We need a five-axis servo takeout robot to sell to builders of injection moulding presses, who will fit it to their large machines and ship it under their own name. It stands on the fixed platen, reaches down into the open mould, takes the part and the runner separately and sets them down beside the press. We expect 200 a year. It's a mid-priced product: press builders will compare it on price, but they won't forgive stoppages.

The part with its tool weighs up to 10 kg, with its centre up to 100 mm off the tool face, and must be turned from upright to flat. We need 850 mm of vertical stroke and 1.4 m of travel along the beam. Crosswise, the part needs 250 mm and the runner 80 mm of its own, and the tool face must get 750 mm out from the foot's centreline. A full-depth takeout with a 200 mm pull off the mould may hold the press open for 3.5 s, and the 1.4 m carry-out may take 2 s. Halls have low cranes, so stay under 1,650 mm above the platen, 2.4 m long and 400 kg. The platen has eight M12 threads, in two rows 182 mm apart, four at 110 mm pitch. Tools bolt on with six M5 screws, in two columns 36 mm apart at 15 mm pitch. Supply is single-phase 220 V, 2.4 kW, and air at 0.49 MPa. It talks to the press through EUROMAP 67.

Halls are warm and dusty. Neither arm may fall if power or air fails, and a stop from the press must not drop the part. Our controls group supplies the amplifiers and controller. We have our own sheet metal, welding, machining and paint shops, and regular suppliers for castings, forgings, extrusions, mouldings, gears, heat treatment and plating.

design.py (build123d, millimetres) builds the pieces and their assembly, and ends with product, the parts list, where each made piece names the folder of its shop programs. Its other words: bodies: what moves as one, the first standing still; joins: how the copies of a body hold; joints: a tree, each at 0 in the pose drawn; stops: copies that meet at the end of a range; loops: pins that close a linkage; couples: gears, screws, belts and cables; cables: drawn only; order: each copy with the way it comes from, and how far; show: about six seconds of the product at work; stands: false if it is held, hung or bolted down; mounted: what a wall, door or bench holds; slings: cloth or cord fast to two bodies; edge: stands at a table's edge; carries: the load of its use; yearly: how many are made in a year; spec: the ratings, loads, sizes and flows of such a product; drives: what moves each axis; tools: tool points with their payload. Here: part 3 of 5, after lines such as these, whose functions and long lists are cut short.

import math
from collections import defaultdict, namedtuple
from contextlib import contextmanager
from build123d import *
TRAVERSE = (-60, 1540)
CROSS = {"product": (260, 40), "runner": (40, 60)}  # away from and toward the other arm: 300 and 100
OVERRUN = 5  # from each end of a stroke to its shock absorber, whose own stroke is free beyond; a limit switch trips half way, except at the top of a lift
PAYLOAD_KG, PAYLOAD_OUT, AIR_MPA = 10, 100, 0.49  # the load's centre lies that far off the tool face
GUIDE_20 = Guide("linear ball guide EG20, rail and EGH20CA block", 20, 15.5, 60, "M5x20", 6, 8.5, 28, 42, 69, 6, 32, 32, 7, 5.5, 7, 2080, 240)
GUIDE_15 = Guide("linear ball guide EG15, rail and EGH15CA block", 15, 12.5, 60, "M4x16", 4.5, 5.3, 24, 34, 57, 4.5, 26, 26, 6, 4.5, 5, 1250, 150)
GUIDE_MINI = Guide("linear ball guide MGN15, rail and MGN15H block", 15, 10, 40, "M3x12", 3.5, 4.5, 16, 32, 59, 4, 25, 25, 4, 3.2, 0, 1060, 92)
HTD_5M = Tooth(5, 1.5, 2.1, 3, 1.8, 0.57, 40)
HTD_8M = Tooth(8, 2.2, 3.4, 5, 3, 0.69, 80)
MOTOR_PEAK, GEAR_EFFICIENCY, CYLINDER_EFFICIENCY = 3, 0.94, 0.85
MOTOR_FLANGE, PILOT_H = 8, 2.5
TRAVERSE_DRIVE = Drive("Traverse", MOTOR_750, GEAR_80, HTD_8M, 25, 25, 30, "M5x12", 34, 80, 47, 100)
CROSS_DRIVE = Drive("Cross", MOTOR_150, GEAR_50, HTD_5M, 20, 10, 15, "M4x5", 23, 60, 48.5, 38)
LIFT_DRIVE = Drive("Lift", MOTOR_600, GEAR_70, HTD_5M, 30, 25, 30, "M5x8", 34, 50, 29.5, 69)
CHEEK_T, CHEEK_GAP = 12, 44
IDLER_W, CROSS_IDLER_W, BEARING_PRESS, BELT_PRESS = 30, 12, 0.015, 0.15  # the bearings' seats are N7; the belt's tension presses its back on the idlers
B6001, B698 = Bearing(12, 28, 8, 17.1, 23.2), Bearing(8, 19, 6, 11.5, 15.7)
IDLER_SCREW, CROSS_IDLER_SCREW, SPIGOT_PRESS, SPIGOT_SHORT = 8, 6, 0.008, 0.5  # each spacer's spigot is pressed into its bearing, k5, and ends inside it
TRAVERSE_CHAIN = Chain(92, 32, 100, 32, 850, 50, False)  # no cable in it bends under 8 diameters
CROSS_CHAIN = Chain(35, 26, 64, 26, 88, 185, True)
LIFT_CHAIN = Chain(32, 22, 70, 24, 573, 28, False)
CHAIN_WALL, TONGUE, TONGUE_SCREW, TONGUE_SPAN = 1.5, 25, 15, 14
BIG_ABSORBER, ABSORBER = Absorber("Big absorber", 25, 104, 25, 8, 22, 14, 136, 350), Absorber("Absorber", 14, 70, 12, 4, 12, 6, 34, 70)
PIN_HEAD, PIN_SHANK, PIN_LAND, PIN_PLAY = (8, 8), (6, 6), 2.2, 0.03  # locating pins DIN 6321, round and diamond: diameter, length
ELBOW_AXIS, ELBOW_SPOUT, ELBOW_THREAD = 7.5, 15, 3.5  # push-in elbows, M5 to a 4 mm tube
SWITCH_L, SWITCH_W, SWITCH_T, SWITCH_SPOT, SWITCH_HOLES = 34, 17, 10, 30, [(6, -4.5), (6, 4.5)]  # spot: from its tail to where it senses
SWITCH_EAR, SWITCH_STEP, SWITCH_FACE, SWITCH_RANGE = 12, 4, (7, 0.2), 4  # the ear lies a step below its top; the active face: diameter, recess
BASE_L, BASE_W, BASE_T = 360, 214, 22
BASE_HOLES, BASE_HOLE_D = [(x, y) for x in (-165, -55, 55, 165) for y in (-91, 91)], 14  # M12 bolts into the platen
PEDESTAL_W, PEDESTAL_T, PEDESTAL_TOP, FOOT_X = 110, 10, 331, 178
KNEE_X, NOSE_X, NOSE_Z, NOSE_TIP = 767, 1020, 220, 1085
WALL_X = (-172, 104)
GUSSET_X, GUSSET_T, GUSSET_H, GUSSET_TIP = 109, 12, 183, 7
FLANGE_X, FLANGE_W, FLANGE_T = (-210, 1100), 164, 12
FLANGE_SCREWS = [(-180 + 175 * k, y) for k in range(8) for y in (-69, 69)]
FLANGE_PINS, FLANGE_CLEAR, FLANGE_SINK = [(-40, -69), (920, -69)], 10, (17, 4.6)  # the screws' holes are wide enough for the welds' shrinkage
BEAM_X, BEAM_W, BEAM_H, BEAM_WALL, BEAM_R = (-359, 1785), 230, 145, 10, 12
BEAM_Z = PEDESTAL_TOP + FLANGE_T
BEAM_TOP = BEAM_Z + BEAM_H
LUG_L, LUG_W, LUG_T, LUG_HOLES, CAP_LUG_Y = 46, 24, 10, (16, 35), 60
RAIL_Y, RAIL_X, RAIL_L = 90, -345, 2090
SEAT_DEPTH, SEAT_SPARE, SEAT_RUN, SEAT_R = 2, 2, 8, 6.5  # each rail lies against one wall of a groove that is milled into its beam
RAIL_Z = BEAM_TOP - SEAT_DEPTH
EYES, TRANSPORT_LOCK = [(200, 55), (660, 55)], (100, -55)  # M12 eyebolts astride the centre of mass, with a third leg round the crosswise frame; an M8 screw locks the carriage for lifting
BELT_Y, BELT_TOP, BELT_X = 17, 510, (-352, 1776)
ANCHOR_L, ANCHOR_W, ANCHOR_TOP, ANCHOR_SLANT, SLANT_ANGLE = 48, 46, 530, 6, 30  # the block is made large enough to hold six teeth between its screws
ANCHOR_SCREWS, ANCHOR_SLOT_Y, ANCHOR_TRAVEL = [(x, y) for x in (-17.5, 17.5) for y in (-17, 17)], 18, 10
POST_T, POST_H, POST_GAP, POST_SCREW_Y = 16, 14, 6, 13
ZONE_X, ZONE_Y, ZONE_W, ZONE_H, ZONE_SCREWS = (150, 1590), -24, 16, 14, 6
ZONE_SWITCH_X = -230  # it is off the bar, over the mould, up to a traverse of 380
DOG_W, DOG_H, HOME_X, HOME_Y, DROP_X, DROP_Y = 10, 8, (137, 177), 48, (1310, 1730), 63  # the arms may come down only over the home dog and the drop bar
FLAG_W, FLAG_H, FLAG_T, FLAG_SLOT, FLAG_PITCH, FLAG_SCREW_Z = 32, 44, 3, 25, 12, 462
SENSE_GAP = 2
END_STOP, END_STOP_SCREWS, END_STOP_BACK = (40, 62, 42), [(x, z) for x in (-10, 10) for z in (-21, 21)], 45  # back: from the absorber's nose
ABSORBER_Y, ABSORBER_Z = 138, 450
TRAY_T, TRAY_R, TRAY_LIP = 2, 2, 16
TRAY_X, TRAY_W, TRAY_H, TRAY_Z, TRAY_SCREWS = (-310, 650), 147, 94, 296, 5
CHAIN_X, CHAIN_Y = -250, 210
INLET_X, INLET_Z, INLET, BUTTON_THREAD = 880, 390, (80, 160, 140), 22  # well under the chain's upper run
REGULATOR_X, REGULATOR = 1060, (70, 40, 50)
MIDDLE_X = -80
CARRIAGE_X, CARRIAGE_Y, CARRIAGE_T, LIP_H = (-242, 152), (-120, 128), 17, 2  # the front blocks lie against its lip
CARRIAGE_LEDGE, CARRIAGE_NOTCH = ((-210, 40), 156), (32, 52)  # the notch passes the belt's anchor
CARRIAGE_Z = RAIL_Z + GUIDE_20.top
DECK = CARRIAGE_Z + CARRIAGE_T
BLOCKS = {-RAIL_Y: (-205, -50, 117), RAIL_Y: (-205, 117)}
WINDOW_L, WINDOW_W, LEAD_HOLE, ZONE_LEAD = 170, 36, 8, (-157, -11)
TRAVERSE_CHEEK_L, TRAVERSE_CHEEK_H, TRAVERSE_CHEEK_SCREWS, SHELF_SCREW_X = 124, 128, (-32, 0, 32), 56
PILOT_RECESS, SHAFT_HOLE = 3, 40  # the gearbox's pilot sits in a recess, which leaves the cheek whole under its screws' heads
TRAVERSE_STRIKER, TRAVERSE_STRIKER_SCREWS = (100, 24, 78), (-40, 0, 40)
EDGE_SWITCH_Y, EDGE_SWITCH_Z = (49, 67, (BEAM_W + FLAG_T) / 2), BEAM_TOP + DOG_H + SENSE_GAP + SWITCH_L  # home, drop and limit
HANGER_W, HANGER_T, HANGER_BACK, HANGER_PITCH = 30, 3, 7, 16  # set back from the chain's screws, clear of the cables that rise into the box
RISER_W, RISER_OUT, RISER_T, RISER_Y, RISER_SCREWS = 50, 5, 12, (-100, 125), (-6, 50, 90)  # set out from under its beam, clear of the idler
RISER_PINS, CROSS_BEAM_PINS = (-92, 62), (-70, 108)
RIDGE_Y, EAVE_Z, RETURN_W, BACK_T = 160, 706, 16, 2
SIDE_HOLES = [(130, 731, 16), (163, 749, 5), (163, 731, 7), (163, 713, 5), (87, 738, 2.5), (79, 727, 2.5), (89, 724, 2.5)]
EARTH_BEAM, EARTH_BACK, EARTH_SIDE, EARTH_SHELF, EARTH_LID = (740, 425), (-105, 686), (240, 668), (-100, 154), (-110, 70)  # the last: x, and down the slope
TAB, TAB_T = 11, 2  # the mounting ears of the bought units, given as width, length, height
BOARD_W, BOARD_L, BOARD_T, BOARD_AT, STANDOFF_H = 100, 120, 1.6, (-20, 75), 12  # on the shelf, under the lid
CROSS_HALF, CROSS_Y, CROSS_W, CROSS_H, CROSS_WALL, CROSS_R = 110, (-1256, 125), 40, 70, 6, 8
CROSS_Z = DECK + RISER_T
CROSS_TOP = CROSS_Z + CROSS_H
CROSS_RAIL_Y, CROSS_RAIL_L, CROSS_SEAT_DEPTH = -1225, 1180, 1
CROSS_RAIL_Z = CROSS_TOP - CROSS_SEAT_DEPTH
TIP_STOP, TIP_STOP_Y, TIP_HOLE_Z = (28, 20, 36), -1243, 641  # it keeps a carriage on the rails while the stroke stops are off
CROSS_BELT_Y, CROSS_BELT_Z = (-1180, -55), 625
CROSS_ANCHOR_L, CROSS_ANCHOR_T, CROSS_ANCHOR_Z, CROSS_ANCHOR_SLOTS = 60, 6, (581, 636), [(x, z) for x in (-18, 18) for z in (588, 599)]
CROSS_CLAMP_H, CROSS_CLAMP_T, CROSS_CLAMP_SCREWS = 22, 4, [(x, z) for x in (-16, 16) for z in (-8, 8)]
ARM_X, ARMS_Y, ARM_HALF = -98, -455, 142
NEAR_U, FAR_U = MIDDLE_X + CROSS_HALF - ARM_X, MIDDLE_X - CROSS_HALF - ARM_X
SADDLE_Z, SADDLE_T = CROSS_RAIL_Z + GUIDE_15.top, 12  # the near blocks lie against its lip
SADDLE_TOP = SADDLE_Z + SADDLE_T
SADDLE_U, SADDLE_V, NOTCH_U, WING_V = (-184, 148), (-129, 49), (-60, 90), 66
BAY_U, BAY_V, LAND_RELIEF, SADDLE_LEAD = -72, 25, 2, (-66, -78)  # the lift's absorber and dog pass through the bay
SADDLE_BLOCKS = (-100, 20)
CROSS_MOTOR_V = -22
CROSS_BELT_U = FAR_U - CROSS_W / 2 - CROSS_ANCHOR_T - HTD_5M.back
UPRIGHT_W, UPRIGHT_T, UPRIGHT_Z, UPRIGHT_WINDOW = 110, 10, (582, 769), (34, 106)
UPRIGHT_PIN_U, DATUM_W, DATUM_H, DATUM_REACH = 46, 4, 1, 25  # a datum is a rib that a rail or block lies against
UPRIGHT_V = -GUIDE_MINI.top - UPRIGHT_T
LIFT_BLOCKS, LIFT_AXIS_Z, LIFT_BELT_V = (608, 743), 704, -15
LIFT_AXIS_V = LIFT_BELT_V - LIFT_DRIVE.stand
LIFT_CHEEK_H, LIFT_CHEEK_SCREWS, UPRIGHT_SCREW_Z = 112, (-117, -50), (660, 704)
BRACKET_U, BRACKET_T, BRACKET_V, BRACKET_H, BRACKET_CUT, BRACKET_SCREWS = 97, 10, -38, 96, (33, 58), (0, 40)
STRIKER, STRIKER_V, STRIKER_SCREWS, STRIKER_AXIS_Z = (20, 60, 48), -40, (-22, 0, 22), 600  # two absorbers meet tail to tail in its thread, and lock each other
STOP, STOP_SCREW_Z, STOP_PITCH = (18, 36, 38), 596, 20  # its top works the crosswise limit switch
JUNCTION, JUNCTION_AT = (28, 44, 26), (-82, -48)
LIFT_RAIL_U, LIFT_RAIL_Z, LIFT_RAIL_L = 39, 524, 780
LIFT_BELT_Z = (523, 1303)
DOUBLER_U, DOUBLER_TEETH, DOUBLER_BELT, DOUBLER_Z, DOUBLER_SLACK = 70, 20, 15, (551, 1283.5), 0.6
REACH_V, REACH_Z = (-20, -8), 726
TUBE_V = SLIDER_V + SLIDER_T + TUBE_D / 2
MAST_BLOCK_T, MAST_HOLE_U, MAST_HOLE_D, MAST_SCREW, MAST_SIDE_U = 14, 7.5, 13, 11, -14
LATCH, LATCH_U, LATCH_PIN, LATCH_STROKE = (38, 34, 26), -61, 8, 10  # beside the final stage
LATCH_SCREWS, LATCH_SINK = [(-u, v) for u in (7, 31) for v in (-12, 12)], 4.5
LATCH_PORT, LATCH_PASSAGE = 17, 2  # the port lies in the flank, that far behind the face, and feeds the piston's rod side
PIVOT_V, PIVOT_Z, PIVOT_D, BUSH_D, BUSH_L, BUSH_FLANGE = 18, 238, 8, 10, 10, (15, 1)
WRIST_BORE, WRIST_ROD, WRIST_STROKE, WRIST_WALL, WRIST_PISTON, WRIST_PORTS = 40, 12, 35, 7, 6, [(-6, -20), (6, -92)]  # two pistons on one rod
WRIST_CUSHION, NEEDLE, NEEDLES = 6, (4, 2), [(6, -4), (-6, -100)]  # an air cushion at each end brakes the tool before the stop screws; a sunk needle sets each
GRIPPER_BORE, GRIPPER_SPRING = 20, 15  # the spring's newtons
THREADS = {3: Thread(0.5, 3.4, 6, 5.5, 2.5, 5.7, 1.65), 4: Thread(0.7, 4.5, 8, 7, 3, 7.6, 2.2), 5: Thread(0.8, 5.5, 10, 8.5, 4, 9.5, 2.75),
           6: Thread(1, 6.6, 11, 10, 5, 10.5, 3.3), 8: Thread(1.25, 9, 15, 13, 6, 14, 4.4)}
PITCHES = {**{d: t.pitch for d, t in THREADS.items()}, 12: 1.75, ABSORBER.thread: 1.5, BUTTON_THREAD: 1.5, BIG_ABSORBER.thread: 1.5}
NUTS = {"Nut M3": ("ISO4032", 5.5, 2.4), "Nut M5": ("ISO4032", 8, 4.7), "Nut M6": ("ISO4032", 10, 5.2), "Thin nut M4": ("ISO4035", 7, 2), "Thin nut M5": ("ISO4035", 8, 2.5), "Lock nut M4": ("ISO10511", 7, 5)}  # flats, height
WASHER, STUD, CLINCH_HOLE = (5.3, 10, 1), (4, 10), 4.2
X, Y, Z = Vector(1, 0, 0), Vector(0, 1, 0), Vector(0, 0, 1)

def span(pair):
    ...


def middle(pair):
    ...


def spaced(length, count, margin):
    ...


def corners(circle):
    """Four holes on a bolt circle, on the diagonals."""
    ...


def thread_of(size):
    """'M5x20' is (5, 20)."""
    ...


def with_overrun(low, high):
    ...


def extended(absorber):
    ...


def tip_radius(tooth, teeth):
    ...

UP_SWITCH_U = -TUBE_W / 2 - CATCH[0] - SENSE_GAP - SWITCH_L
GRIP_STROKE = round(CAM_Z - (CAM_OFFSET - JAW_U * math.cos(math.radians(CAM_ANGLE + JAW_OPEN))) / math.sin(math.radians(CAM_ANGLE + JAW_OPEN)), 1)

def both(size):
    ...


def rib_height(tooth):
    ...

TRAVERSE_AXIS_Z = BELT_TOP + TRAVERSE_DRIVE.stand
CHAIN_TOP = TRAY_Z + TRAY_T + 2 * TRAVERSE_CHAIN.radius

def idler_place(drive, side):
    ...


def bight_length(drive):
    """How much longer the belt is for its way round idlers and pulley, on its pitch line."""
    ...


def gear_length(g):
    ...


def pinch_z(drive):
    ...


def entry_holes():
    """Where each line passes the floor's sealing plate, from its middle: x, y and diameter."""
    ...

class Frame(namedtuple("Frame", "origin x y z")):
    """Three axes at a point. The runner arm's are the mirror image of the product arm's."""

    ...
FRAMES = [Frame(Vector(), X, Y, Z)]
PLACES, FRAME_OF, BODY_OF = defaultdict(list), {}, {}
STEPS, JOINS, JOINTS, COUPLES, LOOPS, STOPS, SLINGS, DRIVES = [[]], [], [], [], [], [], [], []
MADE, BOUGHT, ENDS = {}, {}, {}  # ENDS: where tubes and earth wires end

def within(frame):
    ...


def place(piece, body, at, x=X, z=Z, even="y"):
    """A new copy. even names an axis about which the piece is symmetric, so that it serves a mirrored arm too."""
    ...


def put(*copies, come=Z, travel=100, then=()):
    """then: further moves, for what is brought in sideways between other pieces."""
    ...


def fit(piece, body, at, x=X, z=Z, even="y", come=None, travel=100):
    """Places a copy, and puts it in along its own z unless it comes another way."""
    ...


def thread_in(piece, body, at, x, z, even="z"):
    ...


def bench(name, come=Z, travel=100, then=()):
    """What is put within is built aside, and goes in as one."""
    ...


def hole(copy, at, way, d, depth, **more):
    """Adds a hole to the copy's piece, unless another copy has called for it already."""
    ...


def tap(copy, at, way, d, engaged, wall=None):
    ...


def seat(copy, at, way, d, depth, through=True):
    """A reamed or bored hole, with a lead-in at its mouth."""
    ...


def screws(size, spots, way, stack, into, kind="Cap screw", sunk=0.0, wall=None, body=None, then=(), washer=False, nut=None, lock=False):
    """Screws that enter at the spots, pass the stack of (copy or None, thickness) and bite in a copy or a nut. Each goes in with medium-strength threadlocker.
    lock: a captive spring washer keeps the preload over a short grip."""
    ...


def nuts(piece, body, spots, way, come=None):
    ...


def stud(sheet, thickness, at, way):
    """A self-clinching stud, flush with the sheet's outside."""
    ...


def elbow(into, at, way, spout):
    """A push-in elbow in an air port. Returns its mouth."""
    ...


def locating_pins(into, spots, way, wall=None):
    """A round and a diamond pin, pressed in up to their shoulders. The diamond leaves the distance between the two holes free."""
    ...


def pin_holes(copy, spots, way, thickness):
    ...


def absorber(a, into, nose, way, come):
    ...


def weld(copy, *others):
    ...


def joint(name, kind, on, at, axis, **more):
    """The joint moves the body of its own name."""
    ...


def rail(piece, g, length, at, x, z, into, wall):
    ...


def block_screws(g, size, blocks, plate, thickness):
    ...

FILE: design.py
def switch(into, at, x, z, size="M3x12", wall=None, piece="Proximity switch", over=False):
    """over: it lies on the upper side of its ear, and looks past what it is screwed to."""
    copy, ear = fit(piece, BODY_OF[into], at, x, z, come=-z if over else z, travel=20), SWITCH_T - SWITCH_STEP
    with within(FRAME_OF[copy]):
        screws(size, [(*spot, 0 if over else ear) for spot in SWITCH_HOLES], Z if over else -Z, [(copy, ear)], into, wall=wall)
    return copy


def module(piece, size, into, wall, at, x=X, z=Z, screw=None):
    """A bought unit on its two ears: screwed into plate, or on studs in sheet."""
    copy = place(piece, BODY_OF[into], at, x, z)
    with within(FRAME_OF[copy]):
        ears = [Vector(0, side * (size[1] / 2 + 6), TAB_T) for side in (-1, 1)]
        if screw:
            put(copy)
            screws(screw, ears, -Z, [(copy, TAB_T)], into, wall=wall, lock=True)
        else:
            for ear in ears:
                stud(into, wall, ear - Z * (TAB_T + wall), Z)
                hole(copy, ear, -Z, THREADS[STUD[0]].clear, TAB_T)
            put(copy)
            nuts("Lock nut M4", BODY_OF[into], ears, Z)
    return copy


def chain(piece, c, at, x, z, fixed, moving, slotted=None):
    """fixed, moving: the copy that holds that end, its thickness or None if it is tapped, and whether the screws' heads lie on it. slotted: a holder that has a slot for them."""
    copy = thread_in(piece, BODY_OF[(moving if c.inside else fixed)[0]], at, x, z)
    SLINGS.append([copy, BODY_OF[fixed[0]], BODY_OF[moving[0]]])  # a chain of hinged links that rolls on its bend, drawn as one flexible piece
    with within(FRAME_OF[copy]):
        for (holder, thickness, from_holder), along, face, out in ((fixed, c.fixed, -c.radius, -1), (moving, c.moving, c.radius - c.h * c.inside, -1 if c.inside else 1)):
            y = face + out * (thickness if from_holder else -CHAIN_WALL)
            spots = [(along + TONGUE_SCREW, y, side * TONGUE_SPAN / 2) for side in (-1, 1)]
            stack = [(copy, CHAIN_WALL), (None if holder == slotted else holder, thickness)] if thickness else [(copy, CHAIN_WALL)]
            screws("M4x10", spots, Y * (-out if from_holder else out), stack[::-1] if from_holder else stack, None if thickness else holder, "Button screw",
                   wall=SADDLE_T, body=BODY_OF[holder], nut="Lock nut M4" if thickness else None, lock=not thickness)
    return copy


def servo(d, axis, body, plate, thickness, plugs, recess=0):
    """Gearbox, pulley and motor on a plate, in a frame on the pulley: z toward the motor, y toward the belt. Returns the pulley."""
    g, m, name = d.gear, d.motor, d.name
    wheel, rotor, top = f"{axis} pulley", f"{axis} rotor", d.face + gear_length(g)
    seat(plate, (0, 0, d.face), -Z, g.pilot, recess or thickness)
    if recess:
        hole(plate, (0, 0, d.face - thickness), Z, SHAFT_HOLE, thickness)
    case, adapter = (place(f"{name} gear {part}", body, (0, 0, d.face), plugs) for part in ("case", "adapter"))
    sun, output = place(f"{name} gear input", rotor, (0, 0, d.face), plugs), place(f"{name} gear output", wheel, (0, 0, d.face), even="x")
    put(case, adapter, sun, output)
    screws(g.screw, [(*spot, d.face - thickness) for spot in corners(g.circle)], Z, [(plate, thickness)], case)
    pulley = fit(f"{name} pulley", wheel, (0, 0, 0), even="x", come=-Z, travel=d.pulley_w + 2)
    size, length = thread_of(d.set_screw)
    tips = tip_radius(d.tooth, d.teeth)
    hole(pulley, (0, -tips, 0), Y, size, tips - g.shaft / 2 + 1, thread=tips - g.shaft / 2 + 1)
    BOUGHT[f"Set screw {d.set_screw}"] = {"bought": f"ISO4026 {d.set_screw}", "finish": "blackened steel"}
    fit(f"Set screw {d.set_screw}", wheel, (0, -g.shaft / 2 - length, 0), X, -Y, travel=tips)
    motor, shaft = place(f"{name} motor", body, (0, 0, top), plugs), place(f"{name} rotor", rotor, (0, 0, top), plugs)
    put(motor, shaft)
    screws(m.screw, [(*spot, top + MOTOR_FLANGE) for spot in corners(m.circle)], -Z, [(motor, MOTOR_FLANGE)], adapter)
    with within(FRAME_OF[sun]):
        under_head = 1.2 * thread_of(g.pinch)[0]
        screws(g.pinch, [(g.pinch_at, g.hub / 2, pinch_z(d))], -Y, [(sun, g.hub / 2 + 0.6)], sun, sunk=g.hub / 2 - under_head, then=[Y * 20, FRAMES[-1].own(Z) * 200])
    JOINS.append([sun, shaft, "clamp"])
    joint(wheel, "hinge", body, (0, 0, d.face), Z)
    joint(rotor, "hinge", body, (0, 0, top), Z)
    COUPLES.append({"follows": rotor, "drive": wheel, "ratio": g.ratio, "between": [sun, output], "unit": True})
    lead = d.teeth * d.tooth.pitch
    rated = round(m.torque * g.ratio * GEAR_EFFICIENCY * 2000 * math.pi / lead)
    DRIVES.append({"joint": axis, "by": [motor, shaft], "rated": rated, "peak": MOTOR_PEAK * rated, "speed": m.rpm / 60 / g.ratio * lead, "brake": m.brake})
    return pulley


def bearing(name, b, spacer_piece, roller, body, face, out, come):
    """A spacer is pressed into the bearing's face that looks out, and both then into the roller."""
    with bench(f"bearing with {spacer_piece.lower()} {len(PLACES[spacer_piece]) + 1}", come, 30):
        inner, outer = (place(f"{ring} ring {name}", on, face - out * b.width, z=out) for ring, on in (("Inner", body), ("Outer", BODY_OF[roller])))
        put(inner, outer, come=out)
        JOINS.append([fit(spacer_piece, body, face, z=out, travel=b.width + 2), inner, "press"])
    JOINS.append([outer, roller, "press"])


def cheek_idlers(d, axis, body, head_cheek, thread_cheek, way, come):
    """Two idlers between the cheeks, each on two bearings whose inner rings a screw clamps."""
    rollers, half = [], IDLER_W / 2
    for number, side in enumerate((-1, 1), 1):
        at, name = idler_place(d, side), f"{axis} idler {number}"
        with bench(name, come(side)):
            rollers.append(fit(f"{d.name} idler", name, at))
            bearing(6001, B6001, "Idler spacer", rollers[-1], body, at - Z * half, -Z, -Z)
            fit("Idler sleeve", body, at + Z * (B6001.width - half))
            bearing(6001, B6001, "Idler spacer", rollers[-1], body, at + Z * half, Z, Z)
        screws(f"M{IDLER_SCREW}x65", [at - way * (CHEEK_GAP / 2 + CHEEK_T)], way, [(head_cheek, CHEEK_T), (None, CHEEK_GAP)], thread_cheek, wall=CHEEK_T)
        joint(name, "hinge", body, at, Z)
    return rollers


def wrap(d, axis, belt, pulley, rollers):
    """Leads the belt over the idlers and round the pulley, in the drive's frame. The pulley's teeth pull it along the belt, by teeth times pitch a turn; the idlers run free."""
    joints = {j["name"]: j for j in JOINTS}
    bight = thread_in(f"{d.name} belt bight", joints[BODY_OF[pulley]]["on"], (0, 0, 0), X, Z)
    feed = FRAMES[-1].own(Vector(*joints[axis]["axis"])).X * (1 if BODY_OF[belt] == axis else -1)  # how the belt passes the drive
    COUPLES.append({"follows": BODY_OF[pulley], "drive": axis, "ratio": feed * 360 / (d.teeth * d.tooth.pitch), "between": [pulley, belt], "belt": bight})
    COUPLES.extend({"follows": BODY_OF[roller], "drive": axis, "between": [roller, belt], "friction": True} for roller in rollers)


# ================================================================ what each piece is made of, and what is bought
CREAM, ORANGE, BLACK, BRIGHT = "#ece8dc paint", "#f2581f paint", "#2c2c2e paint", "aluminium"
S235, DC01, AL, EXTRUDED = "mild steel S235", "steel DC01", "aluminium 6061-T6", "aluminium 6063-T6"

for material, finish, names in [
    (S235, CREAM, "Base plate, Pedestal side, Pedestal wall, Nose rib, Belly plate, Gusset, Top flange, Traverse beam, Near cross beam, Far cross beam"),
    (S235, ORANGE, "Beam cap, Tie plate, Lug"),
    (S235, BLACK, "Zone bar"),
    (S235, "blackened steel", "Dog, Drop bar, End stop, Traverse striker, Lift stop, Lift dog, Traverse carriage, Traverse motor cheek, Traverse outer cheek, Riser, Stroke stop, Product saddle, Runner saddle, Lift motor cheek, Lift outer cheek, Upright, Side bracket, Striker"),
    (S235, "zinc steel", "Limit flag, Slider, Shelf"),
    ("phosphor bronze", "bronze", "Flip link"),
    ("free-cutting steel 11SMnPb30", "blackened steel", "Traverse idler, Lift idler, Cross idler, Idler spacer, Idler sleeve, Cross spacer"),
    ("steel C45", "blackened steel", "Catch"),
    ("stainless steel 304", "stainless steel", "Jaw plate"),
    ("steel C45", "nickel", "Jaw"),
    (DC01, CREAM, "Traverse tray, Cross tray, Control box, Box side, Box back, Arm cover, Chain mast, Chain stand"),
    (DC01, ORANGE, "Box lid"),
    (DC01, BLACK, "Chain hanger, Drive hood"),
    (EXTRUDED, CREAM, "Middle stage, Final stage"),
    (AL, CREAM, "Stop heel"),
    (AL, BRIGHT, "Traverse anchor, Traverse clamp, Tension post, Tip stop, Right end plate, Left end plate, Lift anchor, Lift clamp, Pulley fork, Belt grip, End grip, Grip back, End block, Tube plate, Wrist block, Mast block, Flip plate, Gripper bar"),
    (AL, BLACK, "Cross anchor, Cross clamp, Belt reach, Stand block, Wrist fork"),
    ("FR4", "green plastic", "IO board"),
    ("acetal (POM)", "black plastic", "Guide shoe"),
]:
    MADE.update({name: {"folder": name.lower().replace(" ", "_"), "material": material, "finish": finish} for name in names.split(", ")})


def buy(piece, what, material, finish, grams=None, **more):
    BOUGHT[piece] = {"bought": what, "material": material, "finish": finish, **({"grams": round(grams)} if grams else {}), **more}


for d, straight, bights in ((TRAVERSE_DRIVE, BELT_X, 1), (CROSS_DRIVE, CROSS_BELT_Y, 2), (LIFT_DRIVE, LIFT_BELT_Z, 1)):
    m, g, t = d.motor, d.gear, d.tooth
    motor = f"AC servo motor 220 V {m.watts} W 3000 rpm, 5000 at most, 17-bit absolute encoder" + ", spring brake 24 V 7 W" * m.brake
    gearbox, teeth = f"planetary gearbox {g.ratio}:1, size {g.size}", round((span(straight) + bights * bight_length(d)) / t.pitch)
    belt = f"open timing belt HTD {t.pitch}M, {d.belt} wide, one length of {teeth * t.pitch}, high-flex steel cord for back idlers from {t.idler}"
    buy(f"{d.name} motor", motor, "aluminium", BLACK, 0.75 * m.grams)
    buy(f"{d.name} rotor", motor, "steel", "steel", 0.25 * m.grams)
    buy(f"{d.name} gear case", gearbox, "steel", BLACK, 0.5 * g.grams)
    buy(f"{d.name} gear adapter", gearbox, "aluminium", BLACK if g.square else BRIGHT, 0.2 * g.grams)
    buy(f"{d.name} gear input", gearbox, "steel", "steel", 0.1 * g.grams)
    buy(f"{d.name} gear output", gearbox, "steel", "steel", 0.2 * g.grams)
    buy(f"{d.name} pulley", f"timing pulley HTD {d.tooth.pitch}M, {d.teeth} teeth, bore {g.shaft} with keyway", "steel", "blackened steel")
    buy(f"{d.name} belt", belt, "TPU", "#303032 rubber")
    buy(f"{d.name} belt bight", belt, "TPU", "#303032 rubber")
for name, g, length in (("Traverse", GUIDE_20, RAIL_L), ("Cross", GUIDE_15, CROSS_RAIL_L), ("Lift", GUIDE_MINI, LIFT_RAIL_L)):
    buy(f"{name} rail", g.name, "steel", "steel", g.grams_m * length / 1000)
    buy(f"{name} block", g.name, "steel", "blackened steel", g.grams)
for name, c, grams in (("Traverse", TRAVERSE_CHAIN, 1250), ("Cross", CROSS_CHAIN, 220), ("Lift", LIFT_CHAIN, 300)):
    buy(f"{name} chain", f"cable drag chain {c.h} x {c.w}, with dividers, and end brackets that take cable ties", "PA6", "#28282a plastic", grams, flexible=True)
BOUGHT.update({f"{ring} ring {name}": {"bought": f"BEARING {name}"} for ring in ("Inner", "Outer") for name in (698, 6001)})  # sealed, 2RS
for a in (BIG_ABSORBER, ABSORBER):
    buy(a.name, f"hydraulic shock absorber M{a.thread} x {PITCHES[a.thread]}, stroke {a.stroke}, {a.joules} J", "steel", "blackened steel", a.grams,
        threads=[{"male": True, "d": a.thread, "pitch": PITCHES[a.thread], "from": [0, 0, a.body - extended(a)], "to": [0, 0, -extended(a)]}])
buy("Round pin", f"locating pin DIN 6321 B {PIN_HEAD[0]} x {PIN_HEAD[1]}, hardened and ground", "steel", "steel", 4)
buy("Diamond pin", f"diamond locating pin DIN 6321 C {PIN_HEAD[0]} x {PIN_HEAD[1]}, hardened and ground", "steel", "steel", 3)
for piece in ("Doubler wheel", "Doubler hub"):
    buy(piece, f"toothed idler pulley HTD 5M, {DOUBLER_TEETH} teeth, on sealed ball bearings", "aluminium" if "wheel" in piece else "steel", BRIGHT)
buy("Doubling belt", f"open timing belt HTD 5M, {DOUBLER_BELT} wide, {2 * span(DOUBLER_Z) + DOUBLER_TEETH * HTD_5M.pitch:.0f} long, steel cord", "TPU", "#262626 rubber")
for pieces, what, grams in ((("Latch cylinder", "Latch pin"), "compact air cylinder 16 x 10, spring extended", (70, 20)),
                            (("Wrist cylinder", "Wrist rod"), f"compact tandem air cylinder {WRIST_BORE} x {WRIST_STROKE}, with adjustable air cushions {WRIST_CUSHION} long at both ends, clevis and two reed switches", (420, 170)),
                            (("Gripper cylinder", "Gripper rod"), f"air cylinder for runner grippers, {GRIPPER_BORE} x {math.ceil(GRIP_STROKE)}, spring return", (110, 24))):
    buy(pieces[0], what, "aluminium", BLACK, grams[0])
    buy(pieces[1], what, "steel", "steel", grams[1])
buy("Bush", f"flanged sintered bronze bush {PIVOT_D} x {BUSH_D} x {BUSH_L}", "bronze", "bronze")
for piece, face in (("Proximity switch", "top"), ("End-sensing switch", "end")):
    buy(piece, f"inductive proximity switch 24 V PNP, block type, active face in its {face}, range {SWITCH_RANGE}", "zinc", "#c8c8cc paint", 30)
buy("Runner switch", "miniature inductive proximity switch 24 V PNP, range 1", "zinc", "steel", 8)
buy("Pressure switch", "digital pressure and vacuum switch 24 V, panel mount", "ABS", "black plastic", 25)
buy("Fan", "fan 24 V 2 W, 50 x 15, with filter mat", "PBT-GF30", "black plastic", 25)
buy("Cable entry", f"snap-in cable entry plate with strain relief, for {len(entry_holes())} lines and {BACK_T} sheet", "rubber", "black rubber")
buy("Cable bush", f"rubber cable bush for a hole of {MAST_HOLE_D}", "rubber", "black rubber")
buy("Blanking plug", f"snap-in blanking plug {SIDE_HOLES[0][2]} for 1.5 sheet", "rubber", "black rubber")
buy("Edge trim", "clip-on edge trim for 1.5 sheet", "PVC", "black plastic")
buy("Air elbow", "push-in elbow M5 for 4 mm tube, with sealing washer", "brass", "black plastic", 4, threads=[{"male": True, "d": 5, "pitch": 0.8, "from": [0, 0, 0], "to": [0, 0, -ELBOW_THREAD]}])
buy("Stop button", "emergency stop button 22 mm, mushroom 40, two normally closed contacts", "PA6", "red plastic", 50, threads=[{"male": True, "d": BUTTON_THREAD, "pitch": PITCHES[BUTTON_THREAD], "from": [0, 0, 0], "to": [0, 0, -12]}])
buy("Valve manifold", "valve manifold 24 V: three 3/2 valves, a 5/2 valve with two coils and flow controls, and a vacuum ejector with its valve, with one exhaust port", "aluminium", BRIGHT, 650)
buy("Inlet box", "connector box with keyed sockets for the motor, encoder and control cables from the control cabinet, and an earth terminal", "aluminium", "light grey paint", 1500)
buy("Air unit", f"filter regulator G1/4 with shut-off valve, {AIR_MPA} MPa", "PC-ABS V0", "dark grey plastic", 250)
buy("Arm connector", "modular connector with hood, coded for its arm: motor, encoder, signal and air contacts", "aluminium", "light grey paint", 320)
buy("Junction box", "sensor junction box 24 V with five M8 sockets", "PC-ABS V0", "black plastic", 50)
BOUGHT.update({piece: {"bought": f"{standard} {piece[-2:]}"} for piece, (standard, _, _) in NUTS.items()})
BOUGHT.update({"Washer M5": {"bought": "ISO7089 M5"}, "Wave washer": {"bought": f"DIN137 M{PIVOT_D}"}, "Clinch nut": {"bought": "CLINCH M3"}, "Stud": {"bought": "STUD M{}x{}".format(*STUD)}, "Standoff": {"bought": f"STANDOFF M3x{STANDOFF_H}"}})


# ================================================================ the build, from the base out
def build_pedestal():
    base = fit("Base plate", "frame", (0, 0, 0))
    for x, y in BASE_HOLES:
        hole(base, (x, y, BASE_T), -Z, BASE_HOLE_D, BASE_T)
    walls = [fit("Pedestal wall", "frame", (x, 0, (BASE_T + PEDESTAL_TOP) / 2), Y, X, come=Z) for x in WALL_X]
    belly = fit("Belly plate", "frame", (0, 0, BASE_T))
    rib = fit("Nose rib", "frame", (NOSE_X - PEDESTAL_T, 0, (NOSE_Z + PEDESTAL_TOP) / 2), Y, X)
    sides = [fit("Pedestal side", "frame", (0, side * PEDESTAL_W / 2 + PEDESTAL_T * (side < 0), 0), X, -Y, come=Y * side) for side in (-1, 1)]
    weld(base, *walls, belly, *sides)
    weld(rib, belly)
    for side, plate in zip((-1, 1), sides):
        weld(plate, *walls, belly, rib)
        for x in (-GUSSET_X, GUSSET_X):
            weld(fit("Gusset", "frame", (x, side * PEDESTAL_W / 2, BASE_T), Y * side, X * side, come=Y * side), base, plate)
    flange = fit("Top flange", "frame", (middle(FLANGE_X), 0, PEDESTAL_TOP))
    weld(flange, *sides, walls[0], rib)
    return flange


def lugged(name, plate, at, x, z, lugs):
    """A plate that closes box sections: its welded lugs go in, and are screwed from below. lugs: (the section, its wall, the lug's foot)."""
    with bench(name, z, LUG_L + 10):
        copy = fit(plate, BODY_OF[lugs[0][0]], at, x, z)
        feet = [fit("Lug", BODY_OF[copy], foot - z * (LUG_L / 2), -z, come=-z) for _, _, foot in lugs]
        weld(copy, *feet)  # along their top edges only, so that they lie flat in the section
    for lug, (beam, wall, foot) in zip(feet, lugs):
        screws("M5x20" if wall > 6 else "M5x14", [foot - z * s - Z * wall for s in LUG_HOLES], Z, [(beam, wall)], lug, "Sunk screw", wall=LUG_T)


def build_traverse(flange):
    centre, rear = BEAM_Z + BEAM_H / 2, BEAM_W / 2
    pins, spots = [(x, y, BEAM_Z) for x, y in FLANGE_PINS], [(x, y, PEDESTAL_TOP) for x, y in FLANGE_SCREWS]
    locating_pins(flange, pins, Z, FLANGE_T)
    beam = fit("Traverse beam", "frame", (BEAM_X[0], 0, centre))
    pin_holes(beam, pins, Z, BEAM_WALL)
    for spot in spots:
        hole(flange, spot, Z, FLANGE_CLEAR, FLANGE_T, sink=FLANGE_SINK)
    screws("M8x20", spots, Z, [(None, FLANGE_T)], beam, "Button screw", sunk=FLANGE_SINK[1], wall=BEAM_WALL)
    for spot, d in [*((eye, 12) for eye in EYES), (TRANSPORT_LOCK, 8)]:
        tap(beam, (*spot, BEAM_TOP), -Z, d, 0, BEAM_WALL)
    for x, way in zip(BEAM_X, (-X, X)):
        lugged(f"cap at {x}", "Beam cap", (x, 0, centre), Y, way, [(beam, BEAM_WALL, Vector(x, y, BEAM_Z + BEAM_WALL)) for y in (-CAP_LUG_Y, CAP_LUG_Y)])
    for y in BLOCKS:
        rail("Traverse rail", GUIDE_20, RAIL_L, (RAIL_X, y, RAIL_Z), X, Z, beam, BEAM_WALL - SEAT_DEPTH)
    bar = fit("Zone bar", "frame", (middle(ZONE_X), ZONE_Y, BEAM_TOP))
    spots = [Vector(ZONE_X[0] + s, ZONE_Y, BEAM_TOP + ZONE_H) for s in spaced(span(ZONE_X), ZONE_SCREWS, 35)]
    screws("M5x25", spots, -Z, [(bar, ZONE_H)], beam, "Sunk screw", wall=BEAM_WALL)
    for spot in spots:  # they pass the bolts that hold the beam on the mill, and drain it after washing
        hole(beam, (spot.X, spot.Y, BEAM_Z), Z, THREADS[5].clear, BEAM_WALL)
    for piece, xs, y, count in (("Dog", HOME_X, HOME_Y, 2), ("Drop bar", DROP_X, DROP_Y, 3)):
        dog = fit(piece, "frame", (middle(xs), y, BEAM_TOP))
        screws("M4x16", [(xs[0] + s, y, BEAM_TOP + DOG_H) for s in spaced(span(xs), count, 10)], -Z, [(dog, DOG_H)], beam, "Sunk screw", wall=BEAM_WALL)
    absorbers = []
    for end, side in zip(with_overrun(*TRAVERSE), (-1, 1)):
        nose, out = Vector(MIDDLE_X + side * TRAVERSE_STRIKER[0] / 2 + end, ABSORBER_Y, ABSORBER_Z), X * side
        x = nose.X + side * (END_STOP_BACK + END_STOP[0] / 2)
        stop = fit("End stop", "frame", (x, rear, ABSORBER_Z), out, Y)
        screws("M8x45", [(x + dx, rear + END_STOP[2], ABSORBER_Z + dz) for dx, dz in END_STOP_SCREWS], -Y, [(stop, END_STOP[2])], beam, sunk=8.5, wall=BEAM_WALL)
        tap(stop, nose + out * END_STOP_BACK, out, BIG_ABSORBER.thread, 0, END_STOP[0])
        absorbers.append(absorber(BIG_ABSORBER, stop, nose, -out, out))
    for end, side in zip(TRAVERSE, (-1, 1)):  # the limit switch trips half way from the stroke's end to the absorber
        x = CARRIAGE_X[1] + SWITCH_T / 2 + end + side * (OVERRUN + FLAG_W) / 2
        fit("Limit flag", "frame", (x, rear, FLAG_SCREW_Z), X, Y)
        screws("M4x10", [(x + s, rear + FLAG_T, FLAG_SCREW_Z) for s in both(FLAG_PITCH)], -Y, [(None, FLAG_T)], beam, "Button screw", wall=BEAM_WALL)
    tray = fit("Traverse tray", "frame", (TRAY_X[0], rear, TRAY_Z), come=Y)
    screws("M5x10", [(TRAY_X[0] + s, rear + TRAY_T, TRAY_Z + TRAY_H - 10) for s in spaced(span(TRAY_X), TRAY_SCREWS, 40)], -Y, [(tray, TRAY_T)], beam, "Button screw", wall=BEAM_WALL, lock=True)
    inlet = module("Inlet box", INLET, beam, BEAM_WALL, (INLET_X, rear, INLET_Z), Z, Y, "M5x10")
    button = (INLET_X, rear + INLET[2], INLET_Z)
    hole(inlet, button, -Y, BUTTON_THREAD, 14, through=False, thread=14)
    fit("Stop button", "frame", button, X, Y, travel=20)
    screws("M5x10", [(EARTH_BEAM[0], rear, EARTH_BEAM[1])], -Y, [], beam, wall=BEAM_WALL, washer=True, lock=True)  # earths the frame
    ENDS["beam"] = Vector(EARTH_BEAM[0], rear + 3.5, EARTH_BEAM[1])
    module("Air unit", REGULATOR, beam, BEAM_WALL, (REGULATOR_X, rear, INLET_Z), Z, Y, "M4x10")

    body, d = "traverse", TRAVERSE_DRIVE
    blocks = []
    for y, xs in BLOCKS.items():
        blocks += [fit("Traverse block", body, (x, y, RAIL_Z), X if y < 0 else -X, come=-X, travel=x - RAIL_X + GUIDE_20.block_l) for x in xs[::-1]]
    joint(body, "slide", "frame", (MIDDLE_X, -RAIL_Y, RAIL_Z + GUIDE_20.h), X, range=with_overrun(*TRAVERSE))
    axis = FRAMES[-1].inner((MIDDLE_X, BELT_Y, TRAVERSE_AXIS_Z), X, Y)
    with bench("traverse carriage"):
        plate = fit("Traverse carriage", body, (0, 0, CARRIAGE_Z))
        hole(plate, (*TRANSPORT_LOCK, DECK), -Z, THREADS[8].clear, CARRIAGE_T)
        hole(plate, (*ZONE_LEAD, DECK), -Z, LEAD_HOLE, CARRIAGE_T)
        striker = fit("Traverse striker", body, (MIDDLE_X, ABSORBER_Y, CARRIAGE_Z - TRAVERSE_STRIKER[2]), come=-Z)
        screws("M8x25", [(MIDDLE_X + x, ABSORBER_Y, DECK) for x in TRAVERSE_STRIKER_SCREWS], -Z, [(plate, CARRIAGE_T)], striker, sunk=8.5)
        switch(plate, (ZONE_SWITCH_X + SWITCH_L, ZONE_Y, CARRIAGE_Z), -X, -Z)
        for y in EDGE_SWITCH_Y:
            switch(plate, (CARRIAGE_X[1], y, EDGE_SWITCH_Z), -Z, X, piece="End-sensing switch")
        with within(axis):
            cheeks = []
            for piece, side in (("Traverse motor cheek", 1), ("Traverse outer cheek", -1)):
                z = side * (CHEEK_GAP + CHEEK_T) / 2
                cheeks.append(fit(piece, body, (0, 0, z), come=-Y))
                screws("M6x20", [(x, TRAVERSE_AXIS_Z - CARRIAGE_Z, z) for x in TRAVERSE_CHEEK_SCREWS], -Y, [(plate, CARRIAGE_T)], cheeks[-1], sunk=6.2)
                if side > 0:
                    pulley = servo(d, body, body, cheeks[0], CHEEK_T, -Y, PILOT_RECESS)
            rollers = cheek_idlers(d, body, body, *cheeks, -Z, lambda side: Vector(0.8 * side, -1, 0))
    block_screws(GUIDE_20, "M5x16", blocks, plate, CARRIAGE_T)
    STOPS.extend({"joint": body, "at": end, "between": [striker, copy]} for end, copy in zip(with_overrun(*TRAVERSE), absorbers))

    floor = BELT_TOP - HTD_8M.back - rib_height(HTD_8M)
    ends = [(x - side * ANCHOR_L / 2, X * side) for x, side in zip(BELT_X, (-1, 1))]
    anchors = [fit("Traverse anchor", "frame", (x, BELT_Y, BEAM_TOP), out) for x, out in ends]
    with within(FRAME_OF[anchors[0]]):  # a jack screw under the belt tensions it, and then backs this anchor up
        face = -ANCHOR_L / 2 - POST_GAP - POST_T
        with bench("tension post"):
            post = fit("Tension post", "frame", (face + POST_T / 2, 0, 0))
            nuts("Nut M6", "frame", [(face, 0, POST_H / 2)], -X)
            screws("M6x35", [(-ANCHOR_L / 2 - 35, 0, POST_H / 2)], X, [(None, 35 - POST_GAP - POST_T)], post, "Set screw", wall=POST_T)
        screws("M6x16", [(face + POST_T / 2, y, POST_H) for y in (-POST_SCREW_Y, POST_SCREW_Y)], -Z, [(post, POST_H)], beam, sunk=6.5, wall=BEAM_WALL)
    belt = thread_in("Traverse belt", "frame", (BELT_X[0], BELT_Y, BELT_TOP), X, Y)
    with within(axis):
        wrap(d, body, belt, pulley, rollers)
    for anchor, along in zip(anchors, (0, ANCHOR_TRAVEL / 2)):  # the far anchor bears on the ends of its slots
        with within(FRAME_OF[anchor]):
            top = ANCHOR_TOP - BEAM_TOP
            screws("M5x30", [(along, y, floor - BEAM_TOP) for y in (-ANCHOR_SLOT_Y, ANCHOR_SLOT_Y)], -Z, [(None, floor - BEAM_TOP)], beam, wall=BEAM_WALL, washer=True)
            clamp = fit("Traverse clamp", "frame", (0, 0, BELT_TOP - BEAM_TOP))
            screws("M4x25", [(*spot, top) for spot in ANCHOR_SCREWS], -Z, [(clamp, ANCHOR_TOP - BELT_TOP), (None, BELT_TOP - floor)], anchor, sunk=10)
            JOINS.append([belt, clamp, "clamp"])
    x, back = CHAIN_X + TRAVERSE_CHAIN.moving + TONGUE_SCREW - HANGER_BACK, CARRIAGE_LEDGE[1]
    hanger = fit("Chain hanger", body, (x, back, CHAIN_TOP), come=Y)
    screws("M4x10", [(x + s, back + HANGER_T, CARRIAGE_Z + CARRIAGE_T / 2) for s in both(HANGER_PITCH)], -Y, [(hanger, HANGER_T)], plate, "Button screw", lock=True)
    chain("Traverse chain", TRAVERSE_CHAIN, (CHAIN_X, CHAIN_Y, CHAIN_TOP - TRAVERSE_CHAIN.radius), X, -Y, (tray, TRAY_T, False), (hanger, HANGER_T, True))
    return plate, cheeks


def build_cross_frame(plate):
    body, beams, risers, centre = "traverse", [], [], CROSS_Z + CROSS_H / 2
    for piece, side in (("Near cross beam", 1), ("Far cross beam", -1)):
        x = MIDDLE_X + side * CROSS_HALF
        lower, upper = [(x, y, DECK) for y in RISER_PINS], [(x, y, CROSS_Z) for y in CROSS_BEAM_PINS]
        locating_pins(plate, lower, Z, CARRIAGE_T)
        with bench(f"riser {len(risers) + 1}"):
            risers.append(fit("Riser", body, (x + side * RISER_OUT, middle(RISER_Y), DECK if side > 0 else CROSS_Z), X * side, Z * side, come=Z))
            pin_holes(risers[-1], lower, Z, RISER_T)
            locating_pins(risers[-1], upper, Z, RISER_T)
        beams.append(fit(piece, body, (x, CROSS_Y[0], centre), Y))
        pin_holes(beams[-1], upper, Z, CROSS_WALL)
        for y in RISER_SCREWS:
            hole(beams[-1], (x, y, CROSS_TOP), -Z, THREADS[8].bore, CROSS_WALL)  # the key's way in
        screws("M8x30", [(x, y, CROSS_Z + CROSS_WALL) for y in RISER_SCREWS], -Z, [(beams[-1], CROSS_WALL), (risers[-1], RISER_T)], plate, wall=CARRIAGE_T)
        rail("Cross rail", GUIDE_15, CROSS_RAIL_L, (x, CROSS_RAIL_Y, CROSS_RAIL_Z), Y, Z, beams[-1], CROSS_WALL - CROSS_SEAT_DEPTH)
    return beams, risers


def close_cross_frame(beams):
    body, near, far = "traverse", MIDDLE_X + CROSS_HALF, MIDDLE_X - CROSS_HALF
    lugged("tie plate", "Tie plate", (MIDDLE_X, CROSS_Y[0], CROSS_Z + CROSS_H / 2), X, -Y, [(beam, CROSS_WALL, Vector(x, CROSS_Y[0], CROSS_Z + CROSS_WALL)) for beam, x in zip(beams, (near, far))])
    stop = fit("Tip stop", body, (near, TIP_STOP_Y, CROSS_TOP))
    screws("M5x40", [(near + s, TIP_STOP_Y, CROSS_TOP + TIP_STOP[2]) for s in both(TIP_STOP[0] / 2)], -Z, [(stop, TIP_STOP[2])], beams[0], sunk=6, wall=CROSS_WALL)
    tap(stop, (near, TIP_STOP_Y - TIP_STOP[1] / 2, TIP_HOLE_Z), Y, 4, 0, TIP_STOP[1])
    face, floor = far - CROSS_W / 2, CROSS_ANCHOR_T - rib_height(HTD_5M)
    anchors = [fit("Cross anchor", body, (face, y - side * CROSS_ANCHOR_L / 2, CROSS_BELT_Z), -Y, -X) for y, side in zip(CROSS_BELT_Y, (-1, 1))]
    belt = thread_in("Cross belt", body, (ARM_X + CROSS_BELT_U, CROSS_BELT_Y[0], CROSS_BELT_Z), Y, -Z)
    for anchor in anchors:
        with within(FRAME_OF[anchor]):
            back = CROSS_ANCHOR_T + HTD_5M.back
            screws("M5x10", [(x, z - CROSS_BELT_Z, floor) for x, z in CROSS_ANCHOR_SLOTS], -Z, [(None, floor)], beams[1], wall=CROSS_WALL, washer=True)
            clamp = fit("Cross clamp", body, (0, 0, back))
            screws("M3x12", [(*spot, back + CROSS_CLAMP_T) for spot in CROSS_CLAMP_SCREWS], -Z, [(clamp, CROSS_CLAMP_T), (None, back - floor)], anchor, wall=floor)
            JOINS.append([belt, clamp, "clamp"])
    return belt


def arm_frame(arm):
    side = 1 if arm == "product" else -1
    return Frame(Vector(ARM_X, ARMS_Y - side * ARM_HALF, 0), X, Y * side, Z)


def saddle_blocks(arm):
    """They slide on from the rails' outer ends, the innermost first."""
    with within(arm_frame(arm)) as here:
        spots = sorted(((u, v, CROSS_RAIL_Z) for u in (NEAR_U, FAR_U) for v in SADDLE_BLOCKS), key=lambda p: -here.point(p).Y)
        return [fit("Cross block", f"{arm} cross", spot, Y, come=here.own(-Y), travel=here.point(spot).Y - CROSS_RAIL_Y + GUIDE_15.block_l) for spot in spots]

def build_carriage(arm, blocks, near_beam, belt):
    body, lift, here = f"{arm} cross", f"{arm} lift", FRAMES[-1]
    away, toward = (stroke + OVERRUN for stroke in CROSS[arm])
    joint(body, "slide", "traverse", (NEAR_U, middle(SADDLE_V), CROSS_RAIL_Z + GUIDE_15.h), Y, range=[-away, toward])
    stops, noses = [], [Vector(BRACKET_U, STRIKER_V + side * extended(ABSORBER), STRIKER_AXIS_Z) for side in (-1, 1)]
    for side, travel, nose in zip((-1, 1), (away, toward), noses):
        u, v = NEAR_U - CROSS_W / 2, nose.Y + side * (travel + STOP[1] / 2)
        stops.append(fit("Stroke stop", "traverse", (u - STOP[0] / 2, v, SADDLE_Z - SWITCH_T - SENSE_GAP - STOP[2]), come=-X))
        screws("M6x20", [(u - STOP[0], v + s, STOP_SCREW_Z) for s in both(STOP_PITCH)], X, [(stops[-1], STOP[0])], near_beam, sunk=6.5, wall=CROSS_WALL)
    d, pins = CROSS_DRIVE, [(u, UPRIGHT_V, SADDLE_Z + SADDLE_T / 2) for u in (-UPRIGHT_PIN_U, UPRIGHT_PIN_U)]
    cross_axis = here.inner((CROSS_BELT_U - d.stand, CROSS_MOTOR_V, CROSS_BELT_Z), -Y)
    with bench(f"{arm} saddle"):
        plate = fit(f"{arm.title()} saddle", body, (0, 0, SADDLE_Z))
        hole(plate, (*SADDLE_LEAD, SADDLE_TOP), -Z, LEAD_HOLE, SADDLE_T)
        locating_pins(plate, pins, Y)
        striker = fit("Striker", body, (BRACKET_U, STRIKER_V, SADDLE_Z - STRIKER[2]), come=-Z)
        screws("M6x20", [(BRACKET_U, STRIKER_V + v, SADDLE_TOP) for v in STRIKER_SCREWS], -Z, [(plate, SADDLE_T)], striker, sunk=6.5)
        tap(striker, (BRACKET_U, STRIKER_V - STRIKER[1] / 2, STRIKER_AXIS_Z), Y, ABSORBER.thread, 0, STRIKER[1])
        bracket = fit("Side bracket", body, (BRACKET_U, 0, SADDLE_TOP), Y, X, "z", Z)
        screws("M5x16", [(BRACKET_U, v, SADDLE_Z) for v in BRACKET_SCREWS], Z, [(plate, SADDLE_T)], bracket, sunk=5.5)
        reach = fit("Belt reach", body, (DOUBLER_U, 0, REACH_Z), even="z")
        screws("M5x20", [(BRACKET_U + BRACKET_T / 2, middle(REACH_V), REACH_Z + s) for s in both(18)], -X, [(bracket, BRACKET_T)], reach)
        for side, end, nose, stop in zip((-1, 1), (-away, toward), noses, stops):
            out = Y * side
            switch(plate, (NEAR_U - (CROSS_W + STOP[0]) / 2, nose.Y + side * (OVERRUN / 2 - SWITCH_SPOT), SADDLE_Z), out, -Z)
            STOPS.append({"joint": body, "at": end, "between": [absorber(ABSORBER, striker, nose, out, out), stop]})
    block_screws(GUIDE_15, "M4x12", blocks, plate, SADDLE_T)
    with within(cross_axis):
        pulley, rollers = servo(d, body, body, plate, SADDLE_T, Y), []
        for number, side in enumerate((-1, 1), 1):
            at, name = idler_place(d, side), f"{body} idler {number}"
            with bench(name, -Z):
                rollers.append(fit("Cross idler", name, at))
                bearing(698, B698, "Cross spacer", rollers[-1], body, at + Z * (B698.width / 2), Z, -Z)
            screws(f"M{CROSS_IDLER_SCREW}x25", [at - Z * (B698.width / 2)], Z, [(None, d.face - SADDLE_T + B698.width / 2)], plate, wall=SADDLE_T)
            joint(name, "hinge", body, at, Z)
        wrap(d, body, belt, pulley, rollers)

    d, cheeks = LIFT_DRIVE, []
    lift_axis = here.inner((0, LIFT_AXIS_V, LIFT_AXIS_Z), -Z, X)
    for piece, side in (("Lift motor cheek", 1), ("Lift outer cheek", -1)):
        u = side * (CHEEK_GAP + CHEEK_T) / 2
        cheeks.append(fit(piece, body, (u, LIFT_AXIS_V, LIFT_AXIS_Z), -Z, X, "z", Z))
        screws("M6x20", [(u, v, SADDLE_Z) for v in LIFT_CHEEK_SCREWS], Z, [(plate, SADDLE_T)], cheeks[-1])
        if side > 0:
            with within(lift_axis):
                pulley = servo(d, lift, body, cheeks[0], CHEEK_T, -X)
    with within(lift_axis):
        rollers = cheek_idlers(d, lift, body, *cheeks[::-1], Z, lambda side: Y)
    with bench(f"{arm} upright", Y, 70):
        upright = fit("Upright", body, (0, UPRIGHT_V, LIFT_AXIS_Z), -X, Y, "x")
        guides = [fit("Lift block", body, (u, 0, z), Z, -Y, come=Y) for u in (-LIFT_RAIL_U, LIFT_RAIL_U) for z in LIFT_BLOCKS]
        block_screws(GUIDE_MINI, "M3x10", guides, upright, UPRIGHT_T)
    pin_holes(upright, pins, Y, UPRIGHT_T)
    face, half = UPRIGHT_V + UPRIGHT_T, (CHEEK_GAP + CHEEK_T) / 2
    screws("M5x14", [(u, face, SADDLE_Z + SADDLE_T / 2) for u in (-half, 0, half)], -Y, [(upright, UPRIGHT_T)], plate, sunk=5.2, then=[Y * 20, Z * 200])
    for side, cheek_copy in zip((1, -1), cheeks):
        screws("M5x14", [(side * half, face, z) for z in UPRIGHT_SCREW_Z], -Y, [(upright, UPRIGHT_T)], cheek_copy, sunk=5.2, then=[Y * 20, Z * 200])
    module("Junction box", JUNCTION, plate, SADDLE_T, (*JUNCTION_AT, SADDLE_TOP), screw="M4x10")
    top = SADDLE_TOP + LATCH[2]
    latch, pin = (place(piece, on, (LATCH_U, TUBE_V, top - LATCH[2] / 2), even="z") for piece, on in (("Latch cylinder", body), ("Latch pin", f"{arm} latch")))
    put(latch, pin)
    screws("M4x30", [(LATCH_U + u, TUBE_V + v, top) for u, v in LATCH_SCREWS], -Z, [(latch, LATCH[2])], plate, sunk=LATCH_SINK, wall=SADDLE_T)
    switch(latch, (UP_SWITCH_U, TUBE_V, top), X, Z, "M3x10", piece="End-sensing switch")  # sees the final stage's catch
    ENDS[f"{arm} latch"] = elbow(latch, (LATCH_U - LATCH_PORT, TUBE_V + LATCH[1] / 2, top - LATCH[2] / 2), Y, Z)
    joint(f"{arm} latch", "slide", body, (LATCH_U, TUBE_V, top - LATCH[2] / 2), X, range=[0, LATCH_STROKE])
    DRIVES.append({"joint": f"{arm} latch", "by": [latch, pin], "rated": 60, "peak": 60, "speed": 200})  # air holds the pin back; without it the spring shoots the pin under the final stage's catch
    return plate, reach, cheeks, lift_axis, pulley, rollers
